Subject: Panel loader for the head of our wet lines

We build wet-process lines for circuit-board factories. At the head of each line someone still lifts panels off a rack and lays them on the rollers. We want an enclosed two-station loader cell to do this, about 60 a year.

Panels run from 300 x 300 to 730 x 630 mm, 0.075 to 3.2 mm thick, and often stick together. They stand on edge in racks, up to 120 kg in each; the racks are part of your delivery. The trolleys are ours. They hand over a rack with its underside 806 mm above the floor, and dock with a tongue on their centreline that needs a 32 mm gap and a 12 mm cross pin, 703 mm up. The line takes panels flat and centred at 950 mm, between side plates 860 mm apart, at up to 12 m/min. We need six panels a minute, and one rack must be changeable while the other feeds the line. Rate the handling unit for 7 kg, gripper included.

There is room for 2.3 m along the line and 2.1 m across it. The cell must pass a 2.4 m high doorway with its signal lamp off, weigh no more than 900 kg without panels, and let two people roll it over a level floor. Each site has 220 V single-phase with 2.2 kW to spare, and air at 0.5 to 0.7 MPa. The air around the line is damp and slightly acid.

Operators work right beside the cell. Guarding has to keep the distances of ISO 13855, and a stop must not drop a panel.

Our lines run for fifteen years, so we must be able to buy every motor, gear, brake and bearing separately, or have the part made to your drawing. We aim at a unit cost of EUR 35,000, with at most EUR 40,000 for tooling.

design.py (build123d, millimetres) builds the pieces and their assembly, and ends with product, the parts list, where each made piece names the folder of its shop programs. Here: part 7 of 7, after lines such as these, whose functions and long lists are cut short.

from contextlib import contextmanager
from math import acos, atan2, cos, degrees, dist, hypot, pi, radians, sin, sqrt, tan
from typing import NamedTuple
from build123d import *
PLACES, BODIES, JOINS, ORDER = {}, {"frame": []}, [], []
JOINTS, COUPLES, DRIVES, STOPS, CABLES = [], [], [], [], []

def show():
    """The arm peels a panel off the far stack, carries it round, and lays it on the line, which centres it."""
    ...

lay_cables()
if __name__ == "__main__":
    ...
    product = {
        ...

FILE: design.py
        # Rails: 220 V AC, 10 A, from the gland by isolator, C16 breaker and filter to the terminal strip; from there to the 24 V 10 A supply
        # and, through two contactors in series, to the speed controller (gear motor, 0.9 A) and the six servo drivers (5.5 A, 17 A peak each).
        # 24 V goes by the field board's fuses to: PLC, screen, safety relay, motion monitor, curtains and fan (4 A); the motion controller,
        # the brake release and, through the contactors' third poles, the brakes and the valve island's coils (5 A); and, through their
        # fourth poles, the two stepper drivers (5 A). All of it stands in the shut cabinet.
        # J1 to J6: motor and 24 V brake on servo driver 1 to 6, the 5 V encoder likewise, all by the harness block. To the base go one orange
        # cable of 31 cores and one grey one; in the arm each motor has its own lead: phases of 0.75 mm2 for J1 and J2 (4.5 A, 14 A peak),
        # 0.5 for J3 (2.6 A, 8 A peak) and 0.25 for J4 to J6 (0.9 A, 2.8 A peak). The battery in the base keeps the encoders' turns.
        # Centring stepper: stepper driver 1. Span motor: stepper driver 2, through the conduit.
        # Tower, bay and box buttons, screen, reed switches, rack, panel, home, stack and double-sheet sensors, vacuum and pressure switches: PLC.
        # Air: from the service unit by the tank's manifold and the dump valve to the island, with a valve for each clamp, latch and
        # shaker and one for the panel stop. The vacuum valve stays set and is fed from the tank, behind its check valve and ahead of the
        # dump valve, so a stop keeps the panel held.
        # Stop button, each side's door switches in series, and light curtains, all on two channels: safety relay, which also reads the
        # motion monitor, the mirror contacts, the dump valve and the reset. It takes the drivers' torque off, vents the
        # island, and drops both contactors, which applies the brakes. The motion monitor reads the encoders, and lets the relay mute a bay's
        # curtain only while the arm and its tool keep to the other bay's half of the cell and the line, so that a rack can be changed.
        # Within 300 of a curtain it holds the tool to 250 mm/s.
        # Brake release: inside the far door, whose switch has then cut the drives, and in sight of the arm; it needs its key and its button.
        # Earth: the supply's earth core ends on the frame's PE stud under the gland, and a wire from the stud beside it feeds the terminal
        # strip. From there: backplate with cabinet, frame and conveyor by their own wires, the gripper by a wire in the conduit, the gear
        # motor by its lead, and J1 to J6 by their leads, each to a tag on its cap. Pedestal and lower covers have straps to the frame.
        "cables": CABLES,
        "order": ORDER,
        "show": show(),
        "spec": {"size": [2053, 1887, None], "grams": 800000, "volts": 220, "watts": 2200},
    }
